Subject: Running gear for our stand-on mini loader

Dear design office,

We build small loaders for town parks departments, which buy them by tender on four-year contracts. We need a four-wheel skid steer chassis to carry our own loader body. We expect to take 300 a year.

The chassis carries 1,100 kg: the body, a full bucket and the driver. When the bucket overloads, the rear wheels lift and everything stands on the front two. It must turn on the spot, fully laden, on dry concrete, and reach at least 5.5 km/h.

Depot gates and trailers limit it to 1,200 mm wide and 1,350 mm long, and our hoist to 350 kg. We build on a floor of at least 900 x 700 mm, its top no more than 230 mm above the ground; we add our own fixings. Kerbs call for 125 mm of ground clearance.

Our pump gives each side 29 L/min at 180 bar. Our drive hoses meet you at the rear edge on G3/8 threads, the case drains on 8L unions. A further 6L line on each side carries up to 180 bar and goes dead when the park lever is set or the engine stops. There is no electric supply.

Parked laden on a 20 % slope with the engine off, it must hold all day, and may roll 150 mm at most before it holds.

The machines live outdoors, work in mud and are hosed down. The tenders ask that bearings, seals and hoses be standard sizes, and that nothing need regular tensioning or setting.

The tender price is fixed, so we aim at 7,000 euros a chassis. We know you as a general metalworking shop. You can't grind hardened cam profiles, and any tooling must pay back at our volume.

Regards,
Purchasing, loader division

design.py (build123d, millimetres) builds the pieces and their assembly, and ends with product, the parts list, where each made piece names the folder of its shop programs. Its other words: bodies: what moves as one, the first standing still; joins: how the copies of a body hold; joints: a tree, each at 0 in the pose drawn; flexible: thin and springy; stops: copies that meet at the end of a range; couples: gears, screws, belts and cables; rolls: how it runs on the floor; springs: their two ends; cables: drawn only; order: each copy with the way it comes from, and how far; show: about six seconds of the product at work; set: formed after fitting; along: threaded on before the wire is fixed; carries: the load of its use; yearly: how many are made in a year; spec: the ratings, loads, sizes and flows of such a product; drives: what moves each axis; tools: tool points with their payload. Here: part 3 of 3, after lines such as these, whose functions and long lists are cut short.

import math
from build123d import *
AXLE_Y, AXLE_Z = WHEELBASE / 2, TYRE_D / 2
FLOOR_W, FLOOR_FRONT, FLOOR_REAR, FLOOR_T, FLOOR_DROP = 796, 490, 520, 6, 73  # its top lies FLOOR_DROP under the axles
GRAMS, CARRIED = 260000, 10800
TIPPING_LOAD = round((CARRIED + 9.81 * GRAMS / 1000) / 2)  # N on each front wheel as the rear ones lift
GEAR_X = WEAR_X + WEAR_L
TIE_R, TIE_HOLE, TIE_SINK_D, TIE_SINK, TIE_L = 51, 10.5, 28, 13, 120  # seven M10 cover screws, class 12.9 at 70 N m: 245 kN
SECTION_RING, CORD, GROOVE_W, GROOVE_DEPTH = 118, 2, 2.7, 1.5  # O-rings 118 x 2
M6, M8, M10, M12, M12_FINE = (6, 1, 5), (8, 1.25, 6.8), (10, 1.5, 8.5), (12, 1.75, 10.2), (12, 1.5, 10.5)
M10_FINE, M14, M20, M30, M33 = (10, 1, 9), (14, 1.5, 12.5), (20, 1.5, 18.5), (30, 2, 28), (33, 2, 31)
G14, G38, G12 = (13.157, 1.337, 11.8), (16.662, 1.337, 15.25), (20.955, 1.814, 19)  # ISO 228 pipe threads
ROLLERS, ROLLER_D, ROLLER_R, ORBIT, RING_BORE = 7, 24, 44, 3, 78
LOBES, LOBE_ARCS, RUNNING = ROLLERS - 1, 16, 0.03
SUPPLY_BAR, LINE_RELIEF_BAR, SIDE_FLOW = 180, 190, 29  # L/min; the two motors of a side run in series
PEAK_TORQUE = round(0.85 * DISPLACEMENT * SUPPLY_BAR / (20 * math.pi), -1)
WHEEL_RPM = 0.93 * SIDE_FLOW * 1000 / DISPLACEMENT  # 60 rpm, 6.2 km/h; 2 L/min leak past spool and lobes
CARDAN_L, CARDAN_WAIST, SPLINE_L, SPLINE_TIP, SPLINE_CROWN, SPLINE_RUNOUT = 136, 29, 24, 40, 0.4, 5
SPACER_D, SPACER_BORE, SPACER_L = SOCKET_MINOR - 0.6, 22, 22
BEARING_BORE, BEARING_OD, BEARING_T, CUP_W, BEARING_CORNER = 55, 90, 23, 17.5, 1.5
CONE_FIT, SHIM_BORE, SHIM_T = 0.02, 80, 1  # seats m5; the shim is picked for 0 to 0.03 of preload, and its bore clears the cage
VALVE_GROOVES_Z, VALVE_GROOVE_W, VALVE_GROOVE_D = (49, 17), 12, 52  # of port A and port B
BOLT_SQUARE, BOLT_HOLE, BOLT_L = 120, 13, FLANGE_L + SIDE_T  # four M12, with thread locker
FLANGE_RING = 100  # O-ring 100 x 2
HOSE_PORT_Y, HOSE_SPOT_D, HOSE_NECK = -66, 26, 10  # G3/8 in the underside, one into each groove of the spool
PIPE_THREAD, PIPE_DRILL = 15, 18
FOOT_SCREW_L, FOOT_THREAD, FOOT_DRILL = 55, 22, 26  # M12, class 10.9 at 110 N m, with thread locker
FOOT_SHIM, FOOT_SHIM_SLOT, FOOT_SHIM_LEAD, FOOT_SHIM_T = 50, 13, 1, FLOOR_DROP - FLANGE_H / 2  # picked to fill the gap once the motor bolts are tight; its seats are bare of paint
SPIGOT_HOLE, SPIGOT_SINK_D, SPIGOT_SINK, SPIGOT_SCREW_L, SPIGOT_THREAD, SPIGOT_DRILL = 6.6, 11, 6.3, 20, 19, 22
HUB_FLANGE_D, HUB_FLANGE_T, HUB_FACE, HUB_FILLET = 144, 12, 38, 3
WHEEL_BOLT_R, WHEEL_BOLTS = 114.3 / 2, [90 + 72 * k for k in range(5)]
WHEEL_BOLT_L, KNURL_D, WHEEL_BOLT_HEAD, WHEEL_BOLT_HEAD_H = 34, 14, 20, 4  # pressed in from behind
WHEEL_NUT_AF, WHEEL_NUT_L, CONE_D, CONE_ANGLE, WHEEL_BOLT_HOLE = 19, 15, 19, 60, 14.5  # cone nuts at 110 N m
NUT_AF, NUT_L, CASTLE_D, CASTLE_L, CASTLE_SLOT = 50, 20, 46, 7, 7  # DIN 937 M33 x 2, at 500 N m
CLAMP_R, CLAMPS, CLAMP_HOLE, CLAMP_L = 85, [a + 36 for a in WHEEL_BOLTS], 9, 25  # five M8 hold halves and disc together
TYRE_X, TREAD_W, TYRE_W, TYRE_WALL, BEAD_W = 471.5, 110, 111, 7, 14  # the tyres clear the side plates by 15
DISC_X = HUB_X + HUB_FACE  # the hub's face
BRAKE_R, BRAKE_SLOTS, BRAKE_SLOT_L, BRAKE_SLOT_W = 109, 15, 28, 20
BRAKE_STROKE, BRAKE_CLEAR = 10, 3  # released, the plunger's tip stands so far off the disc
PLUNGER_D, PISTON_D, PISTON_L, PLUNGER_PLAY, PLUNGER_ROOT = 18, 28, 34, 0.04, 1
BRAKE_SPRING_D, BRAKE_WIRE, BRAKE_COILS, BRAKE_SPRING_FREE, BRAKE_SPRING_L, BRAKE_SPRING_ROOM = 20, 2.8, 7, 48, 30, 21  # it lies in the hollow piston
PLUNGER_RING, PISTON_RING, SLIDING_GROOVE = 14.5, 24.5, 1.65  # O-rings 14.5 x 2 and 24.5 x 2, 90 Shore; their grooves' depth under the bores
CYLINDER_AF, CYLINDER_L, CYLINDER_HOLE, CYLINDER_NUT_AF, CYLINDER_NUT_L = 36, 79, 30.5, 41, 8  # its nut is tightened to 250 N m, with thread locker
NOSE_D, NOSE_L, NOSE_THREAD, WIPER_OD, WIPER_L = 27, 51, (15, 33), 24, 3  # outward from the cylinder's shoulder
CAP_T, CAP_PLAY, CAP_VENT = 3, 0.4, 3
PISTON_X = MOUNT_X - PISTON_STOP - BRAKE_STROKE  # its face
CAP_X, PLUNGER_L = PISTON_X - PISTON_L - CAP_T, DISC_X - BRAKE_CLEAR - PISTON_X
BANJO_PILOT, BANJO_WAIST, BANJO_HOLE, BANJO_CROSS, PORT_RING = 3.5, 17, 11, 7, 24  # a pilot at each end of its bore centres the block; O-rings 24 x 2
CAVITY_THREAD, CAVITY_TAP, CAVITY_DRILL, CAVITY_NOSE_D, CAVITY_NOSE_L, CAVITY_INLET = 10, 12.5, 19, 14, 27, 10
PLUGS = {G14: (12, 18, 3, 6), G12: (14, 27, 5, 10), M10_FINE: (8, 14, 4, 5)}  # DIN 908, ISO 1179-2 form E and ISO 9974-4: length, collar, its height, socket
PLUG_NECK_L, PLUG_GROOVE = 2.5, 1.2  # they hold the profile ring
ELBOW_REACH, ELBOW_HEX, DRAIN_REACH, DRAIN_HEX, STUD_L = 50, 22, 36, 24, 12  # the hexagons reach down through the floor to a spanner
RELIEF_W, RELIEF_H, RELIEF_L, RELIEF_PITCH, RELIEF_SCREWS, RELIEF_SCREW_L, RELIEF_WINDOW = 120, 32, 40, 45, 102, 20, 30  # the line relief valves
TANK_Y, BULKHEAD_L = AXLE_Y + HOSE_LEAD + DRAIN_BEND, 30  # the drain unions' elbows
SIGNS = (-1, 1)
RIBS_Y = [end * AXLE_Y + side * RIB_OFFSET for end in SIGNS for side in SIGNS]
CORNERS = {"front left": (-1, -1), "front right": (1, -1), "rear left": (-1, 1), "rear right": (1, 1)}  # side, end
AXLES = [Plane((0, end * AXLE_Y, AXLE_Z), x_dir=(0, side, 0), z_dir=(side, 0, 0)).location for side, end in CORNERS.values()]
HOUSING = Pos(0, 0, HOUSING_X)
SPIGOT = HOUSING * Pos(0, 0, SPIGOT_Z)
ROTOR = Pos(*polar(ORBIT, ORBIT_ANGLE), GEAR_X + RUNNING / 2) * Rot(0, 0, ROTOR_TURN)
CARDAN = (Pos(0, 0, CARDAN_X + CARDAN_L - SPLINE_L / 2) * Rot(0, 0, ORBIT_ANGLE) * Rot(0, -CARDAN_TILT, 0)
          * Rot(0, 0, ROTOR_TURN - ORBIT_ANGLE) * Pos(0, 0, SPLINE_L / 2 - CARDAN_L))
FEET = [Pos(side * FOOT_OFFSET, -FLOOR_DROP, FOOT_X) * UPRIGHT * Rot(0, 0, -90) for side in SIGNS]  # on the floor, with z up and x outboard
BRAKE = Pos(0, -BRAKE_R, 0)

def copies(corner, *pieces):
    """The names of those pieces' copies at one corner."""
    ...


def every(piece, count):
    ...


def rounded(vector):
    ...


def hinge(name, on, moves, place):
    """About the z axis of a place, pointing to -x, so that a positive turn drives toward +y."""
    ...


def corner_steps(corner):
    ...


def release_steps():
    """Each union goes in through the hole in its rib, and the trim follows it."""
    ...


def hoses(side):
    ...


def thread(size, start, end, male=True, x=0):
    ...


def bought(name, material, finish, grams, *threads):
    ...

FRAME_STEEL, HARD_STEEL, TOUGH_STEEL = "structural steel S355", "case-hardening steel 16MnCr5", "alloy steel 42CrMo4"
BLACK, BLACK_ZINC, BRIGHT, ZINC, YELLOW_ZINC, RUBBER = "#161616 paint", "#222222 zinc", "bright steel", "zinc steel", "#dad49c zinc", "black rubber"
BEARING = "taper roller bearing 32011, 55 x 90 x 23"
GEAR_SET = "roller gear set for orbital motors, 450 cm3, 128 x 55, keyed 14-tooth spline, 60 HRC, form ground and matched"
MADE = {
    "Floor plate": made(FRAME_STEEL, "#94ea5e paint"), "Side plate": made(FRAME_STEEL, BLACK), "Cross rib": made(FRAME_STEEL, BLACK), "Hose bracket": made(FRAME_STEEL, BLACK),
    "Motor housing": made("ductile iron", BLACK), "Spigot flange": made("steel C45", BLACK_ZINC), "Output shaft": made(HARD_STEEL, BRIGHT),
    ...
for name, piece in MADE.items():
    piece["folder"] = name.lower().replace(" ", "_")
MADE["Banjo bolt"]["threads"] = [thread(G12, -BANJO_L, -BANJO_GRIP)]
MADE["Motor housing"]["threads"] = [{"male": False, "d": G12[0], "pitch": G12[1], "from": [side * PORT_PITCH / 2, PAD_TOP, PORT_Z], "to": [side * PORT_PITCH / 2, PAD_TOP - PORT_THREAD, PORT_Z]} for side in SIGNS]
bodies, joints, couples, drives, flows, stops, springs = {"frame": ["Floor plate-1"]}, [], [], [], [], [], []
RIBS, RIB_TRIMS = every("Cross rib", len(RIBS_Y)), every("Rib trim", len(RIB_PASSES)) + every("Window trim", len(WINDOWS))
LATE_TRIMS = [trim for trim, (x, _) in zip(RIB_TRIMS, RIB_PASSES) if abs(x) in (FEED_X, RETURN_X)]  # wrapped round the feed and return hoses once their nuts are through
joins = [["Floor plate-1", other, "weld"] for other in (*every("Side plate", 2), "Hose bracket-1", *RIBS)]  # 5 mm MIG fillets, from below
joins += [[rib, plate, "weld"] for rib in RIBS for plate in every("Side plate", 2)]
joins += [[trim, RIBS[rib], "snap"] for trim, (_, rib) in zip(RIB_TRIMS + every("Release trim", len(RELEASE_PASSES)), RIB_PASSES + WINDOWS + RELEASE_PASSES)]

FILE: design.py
for corner, axle in zip(CORNERS, AXLES):
    wheel, orbit, rotor, cardan = (f"{corner} {part}" for part in ("wheel", "orbit", "rotor", "cardan"))
    bodies[wheel] = copies(corner, "Output shaft", "Valve spool", "Bearing cone", "Shaft key", "Hub", "Hub washer", "Castle nut", "Split pin", "Wheel bolt", "Wheel nut",
                           "Wheel disc", "Outer rim", "Inner rim", "Rim screw", "Rim nut", "Tyre valve", "Tyre")
    bodies |= {orbit: copies(corner, "Cardan spacer"), rotor: copies(corner, "Rotor"), cardan: copies(corner, "Cardan shaft")}
    joints += [hinge(wheel, "frame", wheel, axle * SPIGOT), hinge(orbit, "frame", orbit, axle * Pos(0, 0, GEAR_X + SPACER_L / 2)),
               hinge(rotor, orbit, rotor, axle * ROTOR * Pos(0, 0, SPACER_L / 2)), hinge(cardan, orbit, cardan, axle * CARDAN * Pos(0, 0, SPLINE_L / 2))]
    # The rotor rolls round inside the rollers: six orbits backward for each turn, which the cardan shaft passes to the wheel.
    couples += [{"follows": cardan, "drive": wheel, "ratio": ROLLERS, "between": copies(corner, "Cardan shaft", "Output shaft")},
                {"follows": rotor, "drive": cardan, "ratio": 1, "between": copies(corner, "Rotor", "Cardan shaft")},
                {"follows": orbit, "drive": rotor, "ratio": -LOBES / ROLLERS, "between": copies(corner, "Rotor", "Roller")[:2], "planet": True}]
    drives.append({"joint": wheel, "by": copies(corner, "Gear ring", "Rotor"), "rated": PEAK_TORQUE / 2, "peak": PEAK_TORQUE, "speed": round(6 * WHEEL_RPM), "brake": True})
    # The plunger holds the standing wheel against the motor's peak torque; a moving machine is stopped by its motors.
    brake, (cylinder, plunger, cap, spring) = f"{corner} brake", copies(corner, "Brake cylinder", "Brake plunger", "Brake cap", "Brake spring")
    bodies[brake] = copies(corner, "Brake plunger", "Plunger O-ring", "Piston O-ring")
    seat, cup, piston = (rounded((axle * BRAKE * Pos(0, 0, x)).position) for x in (CAP_X + CAP_T, CAP_X + CAP_T + BRAKE_SPRING_L, PISTON_X))
    joints.append({"name": brake, "type": "slide", "on": "frame", "moves": brake, "at": piston, "axis": rounded(Plane(axle).z_dir), "range": [0, BRAKE_STROKE], "holds_by": "load"})
    stops += [{"joint": brake, "at": 0, "between": [plunger, cap]}, {"joint": brake, "at": BRAKE_STROKE, "between": [plunger, cylinder]}]
    springs.append({"copy": spring, "from": ["frame", seat], "to": [brake, cup]})
    joins.append([*copies(corner, "Plunger wiper"), cylinder, "press"])
    for block, place in zip(copies(corner, "Foot block"), FEET):  # a 5 mm MIG fillet, unbroken round the block's corners on the rib, and along both its sides on the floor
        rib = min(range(len(RIBS)), key=lambda k: abs(RIBS_Y[k] - (axle * place).position.Y))
        joins += [[block, RIBS[rib], "weld"], [block, "Floor plate-1", "weld"]]
    inlet, outlet = (rounded((axle * HOUSING * Pos(0, HOSE_PORT_Y - 3, z)).position) for z in VALVE_GROOVES_Z)
    # Oil passes from port to port only as the rotor turns, or through a relief cartridge
    flows.append({"of": "oil", "bar": SUPPLY_BAR, "in": inlet, "out": outlet, "bore": 4})
    housing, spigot, shaft, ring, hub = copies(corner, "Motor housing", "Spigot flange", "Output shaft", "Gear ring", "Hub")
    disc, outer_rim, inner_rim, tyre = copies(corner, "Wheel disc", "Outer rim", "Inner rim", "Tyre")
    joins += [[name, housing, "press"] for name in copies(corner, "Check valve")]
    joins += [[name, seat, "press"] for name, seat in zip(copies(corner, "Dowel sleeve"), (housing, housing, ring, ring))]
    joins += [[name, shaft, "press"] for name in copies(corner, "Bearing cone")]
    joins += [[name, spigot, "press"] for name in copies(corner, "Shaft seal", "Dust seal")]
    joins += [[name, hub, "press"] for name in copies(corner, "Wheel bolt")]
    joins += [[*copies(corner, "Split pin", "Castle nut"), "stake"]]  # its legs are bent tight against the crown with pliers
    joins += [[inner_rim, outer_rim, "weld"], [disc, inner_rim, "weld"]]  # MIG: an airtight seam round the foot of the well, and a fillet round the disc
    joins += [[tyre, outer_rim, "press"], [tyre, inner_rim, "press"], [*copies(corner, "Tyre valve"), outer_rim, "snap"]]

product = {
    "name": "Four-wheel skid steer chassis",
    "yearly": 300,
    "pieces": {
        **MADE,
        "Gear ring": bought(GEAR_SET, HARD_STEEL, BRIGHT, 2090),
        "Rotor": bought(GEAR_SET, HARD_STEEL, BRIGHT, 950),
        "Roller": bought(GEAR_SET, "bearing steel 100Cr6", BRIGHT, 195),
        "Bearing cup": bought(BEARING, "bearing steel 100Cr6", BRIGHT, 180),
        "Bearing cone": bought(BEARING, "bearing steel 100Cr6", BRIGHT, 380),
        "Bearing shim": bought(f"bearing shim ring {SHIM_BORE} x {BEARING_OD} x {SHIM_T}, picked from 0.8 to 1.2", "spring steel", BRIGHT, 10),
        "Dowel sleeve": bought("light slotted spring pin ISO 13337 13 x 28", "spring steel", "blackened steel", 9),
        "Shaft seal": bought("pressure shaft seal 45 x 55 x 7, nitrile, 75 bar", "rubber NBR", RUBBER, 12),
        "Dust seal": bought("dust seal 45 x 55 x 4, nitrile", "rubber NBR", RUBBER, 5),
        "Section O-ring": {"bought": f"ORING {SECTION_RING}x{CORD}", "material": "rubber NBR"},
        "Flange O-ring": {"bought": f"ORING {FLANGE_RING}x{CORD}", "material": "rubber NBR"},
        "Port O-ring": {"bought": f"ORING {PORT_RING}x{CORD}", "material": "rubber NBR"},
        "Check valve": bought("press-in ball check valve 9 x 12, 350 bar", "steel", BRIGHT, 4),
        "Cover washer": {"bought": "ISO7089 M10", "finish": BLACK_ZINC},  # 300 HV; the screw holes are drained to the case
        "Cover screw": {"bought": f"ISO4762 M10x{TIE_L}", "finish": BLACK_ZINC},
        "Spigot screw": {"bought": f"ISO4762 M6x{SPIGOT_SCREW_L}", "finish": BLACK_ZINC},
        "Motor bolt": bought(f"low head socket screw DIN 7984 M12 x {BOLT_L}, class 10.9", "steel", BLACK_ZINC, 98, thread(M12, 36 - BOLT_L, -BOLT_L)),
        "Foot screw": {"bought": f"ISO4762 M12x{FOOT_SCREW_L}", "finish": BLACK_ZINC},
        "Foot shim": bought(f"slotted machinery shim {FOOT_SHIM} x {FOOT_SHIM} x {FOOT_SHIM_T:g}, slot {FOOT_SHIM_SLOT}, picked from 0.5 to 1.5", "stainless steel 304", BRIGHT, 16),
        "Filling plug": bought("screw plug DIN908 G1/4, steel", "steel", BLACK_ZINC, 16, thread(G14, 0, -PLUGS[G14][0])),
        "Filling plug seal": bought("flat sealing ring DIN 7603 13 x 18 x 1.5, aluminium", "aluminium", "aluminium", 0.5),
        "Port plug": bought("screw plug VSTI G1/2 ED, ISO 1179-2 form E, steel, 400 bar", "steel", ZINC, 52, thread(G12, -PLUG_NECK_L, -PLUGS[G12][0])),
        "Port plug seal": bought("profile sealing ring DIN 3869 21, 18.5 x 23.9 x 1.5, nitrile, 400 bar", "rubber NBR", RUBBER, 0.3),
        "Banjo seal": bought("bonded seal G 1/2, nitrile, 400 bar", "steel", ZINC, 4),
        "Relief cartridge": bought("relief valve cartridge M20 x 1.5, set to 180 bar, 30 L/min", "steel", ZINC, 80, thread(M20, 0, -CAVITY_THREAD)),
        "Line relief valve": bought(f"dual cross-line relief valve G3/8, set to {LINE_RELIEF_BAR} bar, 40 L/min, aluminium body, 250 bar", "aluminium", "aluminium", 520,
                                    *[thread(size, start, end, False, side * pitch / 2) for side in SIGNS for size, start, end, pitch in (
                                        (G38, 0, PIPE_THREAD, RELIEF_PITCH), (G38, RELIEF_L, RELIEF_L - PIPE_THREAD, RELIEF_PITCH), (M8, 0, PIPE_THREAD, RELIEF_SCREWS))]),
        "Line relief screw": {"bought": f"ISO4762 M8x{RELIEF_SCREW_L}", "finish": ZINC},
        "Hose elbow": bought("stud coupling G3/8 with seal, swivel elbow 12L and hose end, DN10, 330 bar", "steel", ZINC, 150, thread(G38, 0, -STUD_L)),
        "Drain elbow": bought("stud coupling G1/4 with seal, swivel elbow 8L and hose end, DN6", "steel", ZINC, 85, thread(G14, 0, -STUD_L)),
        "Drain tee": bought("stud coupling G1/4 with seal, swivel tee 8L and two hose ends, DN6", "steel", ZINC, 125, thread(G14, 0, -STUD_L)),
        "Pressure union": bought("stud coupling G3/8 to 12L with seal and swivel hose end, DN10, 330 bar", "steel", ZINC, 95, thread(G38, 0, -STUD_L)),
        "Drain union": bought("bulkhead elbow 8L with swivel hose end, DN6", "steel", ZINC, 105, thread(M14, 0, -BULKHEAD_L)),
        "Drain union nut": {"bought": "ISO4035 M14x1.5", "finish": ZINC},
        "Rib trim": bought("rubber edge trim for 10 mm plate, cut to 80 mm", "rubber NBR", RUBBER, 4),
        "Window trim": bought("rubber edge trim for 10 mm plate, cut to 145 mm", "rubber NBR", RUBBER, 7),
        "Cylinder nut": bought("bulkhead lock nut DIN 80705 M30 x 2", "steel", BLACK_ZINC, 46, thread(M30, 0, CYLINDER_NUT_L, False)),
        "Plunger wiper": bought(f"dust seal {PLUNGER_D} x {WIPER_OD} x {WIPER_L}, nitrile", "rubber NBR", RUBBER, 1.5),
        "Plunger O-ring": {"bought": f"ORING {PLUNGER_RING}x{CORD}", "material": "rubber NBR"},
        "Piston O-ring": {"bought": f"ORING {PISTON_RING}x{CORD}", "material": "rubber NBR"},
        "Brake circlip": {**bought("bore circlip DIN 472 28 x 1.2, groove 29.4 x 1.3", "spring steel", "blackened spring steel", 1.8), "flexible": True},  # pliers close it to go in
        "Release union": bought("stud coupling M10 x 1 to 6L with seal and swivel hose end, DN4, 315 bar", "steel", ZINC, 28, thread(M10_FINE, 0, -PLUGS[M10_FINE][0])),
        "Bleed plug": bought("screw plug VSTI M10 x 1 ED with seal, ISO 9974-4, steel, 400 bar", "steel", ZINC, 8, thread(M10_FINE, 0, -PLUGS[M10_FINE][0])),
        "Release elbow": bought("bulkhead elbow 6L with swivel hose end, DN4, 315 bar", "steel", ZINC, 65, thread(M12_FINE, 0, -BULKHEAD_L)),
        "Release elbow nut": {"bought": "ISO4035 M12x1.5", "finish": ZINC},
        "Release trim": bought("rubber edge trim for 10 mm plate, cut to 50 mm", "rubber NBR", RUBBER, 2.5),
        "Shaft key": bought("parallel key DIN6885 A 12 x 8 x 28", "steel C45", BRIGHT, 19),
        "Castle nut": bought("castle nut DIN 937 M33 x 2", "steel", YELLOW_ZINC, 160, thread(M33, 0, NUT_L, False)),
        "Split pin": {**bought("opened split pin ISO1234 6.3 x 56, in 33 mm pin, zinc-plated steel", "mild steel", ZINC, 15), "set": True},  # its legs are opened once it is in
        "Wheel bolt": bought(f"knurled wheel stud M12 x 1.5 x {WHEEL_BOLT_L}, class 10.9", "steel", YELLOW_ZINC, 43, thread(M12_FINE, HUB_FLANGE_T, WHEEL_BOLT_L)),
        "Wheel nut": bought("wheel nut M12 x 1.5 with 60 degree cone, class 10", "steel", YELLOW_ZINC, 20, thread(M12_FINE, 0, WHEEL_NUT_L, False)),
        "Rim screw": {"bought": f"ISO7380 M8x{CLAMP_L}", "finish": BLACK_ZINC},
        "Rim nut": {"bought": "ISO7040 M8", "finish": BLACK_ZINC},
        "Tyre valve": bought("snap-in tyre valve TR412", "rubber EPDM", RUBBER, 8),
        "Tyre": bought("tubeless pneumatic lug tyre 4.00-12, 10 ply, 700 kg at 4 bar and 10 km/h", "rubber NR", RUBBER, 6000),  # 350 kg in travel; 700 as it tips, which it can do on the move
    },
    "bodies": bodies,
    "joins": joins,
    "joints": joints,
    "stops": stops,
    "springs": springs,
    "couples": couples,
    "drives": drives,
    "rolls": {"along": [0, 1, 0], "wheels": [[f"{corner} wheel", *copies(corner, "Tyre")] for corner in CORNERS]},
    # Supply: oil from the loader's pump and control valve, 29 L/min a side at 180 bar; its stop switch stops the pump.
    # On each side, DN10: line relief valve to the front motor's port B, its port A to the rear motor's port B, and that one's port A back to the valve.
    # The two sides' motors face opposite ways: driving forward, the left valve is fed at its inner port and the right one at its outer port.
    # Feed and return change places in reverse; the same port fed on both sides turns it on the spot.
    # A block's cartridges guard its own motor; the line relief valve holds the two in series, and so the hoses, to 190 bar when the wheels drive them.
    # The cases of a side drain through DN6 hoses to one union.
    # Brakes, DN4: release elbow to the rear cylinder, and through it to the front one. The loader's park valve feeds both elbows at up to 180 bar;
    # it vents them to the tank when the park lever is set or the pump stops. The chassis has no electric part.
    "cables": hoses(-1) + hoses(1),
    "order": [
        {"put": ["Side plate-1"]},
        {"put": RIBS, "from": [1, 0, 0], "travel": 25},
        {"put": ["Side plate-2"], "from": [1, 0, 0], "travel": 25},
        {"put": ["Floor plate-1"], "from": [0, 0, 1], "travel": 170},
        {"put": ["Hose bracket-1"], "from": [0, 0, -1], "travel": 60},
        {"put": every("Foot block", len(CORNERS) * len(FEET)), "from": [0, 0, -1], "travel": 60},
        {"put": [trim for trim in RIB_TRIMS if trim not in LATE_TRIMS], "from": [0, 1, 0], "travel": 20},
        {"put": every("Line relief valve", 2), "from": [0, 0, -1], "travel": 60},
        {"put": every("Line relief screw", 4), "from": [0, 1, 0], "travel": 35},
        {"put": every("Pressure union", 4), "path": [[0, -STUD_L - 1, 0], [0, 0, -60]]},
        {"put": every("Drain union", 2), "path": [[0, -BULKHEAD_L - 1, 0], [0, 0, -60]]},
        {"put": every("Drain union nut", 2), "from": [0, 1, 0], "travel": 40},
        {"put": every("Release elbow", 2), "path": [[0, -BULKHEAD_L - 1, 0], [0, 0, -60]]},
        {"put": every("Release elbow nut", 2), "from": [0, 1, 0], "travel": 40},
        *[step for corner in CORNERS for step in corner_steps(corner)],
        {"put": LATE_TRIMS, "from": [0, -1, 0], "travel": 20},
        *release_steps(),
    ],
    "show": [{"move": {"roll": -1200}, "seconds": 2}, {"move": {"roll": 1200}, "seconds": 3}, {"move": {"roll": 0}, "seconds": 2},
             {"move": {f"{corner} brake": BRAKE_STROKE for corner in CORNERS}, "seconds": 0.5}],
    "tools": [{"on": "Floor plate-1", "at": [0, 0, AXLE_Z - FLOOR_DROP], "payload_kg": 1100}],
    "carries": [{"on": ["Floor plate-1"], "newtons": CARRIED}],  # 1,000 kg of loader and load, and the driver; spread over the floor
    "spec": {
        "grams": GRAMS,
        "flows": flows,
        "mates": [["Hub-1", f"PCD {2 * WHEEL_BOLT_R:g}"], ["Line relief valve-1", "G3/8"], ["Motor housing-1", "G1/2"]],
        "loads": [{"on": "Tyre-1", "newtons": TIPPING_LOAD, "way": [0, 0, 1], "at": [-TYRE_X, -AXLE_Y, 0]},  # a front wheel as the loader tips
                  {"joint": "front left wheel", "newton_metres": PEAK_TORQUE}, {"in": "Motor housing-1", "bar": LINE_RELIEF_BAR}, {"in": "Valve block-1", "bar": LINE_RELIEF_BAR},
                  {"in": "Brake cylinder-1", "bar": SUPPLY_BAR},
                  {"on": "Brake plunger-1", "newtons": round(1000 * PEAK_TORQUE / BRAKE_R), "way": [0, 1, 0], "at": [BRAKE_CLEAR - DISC_X, -AXLE_Y, AXLE_Z - BRAKE_R]}],
    },
}
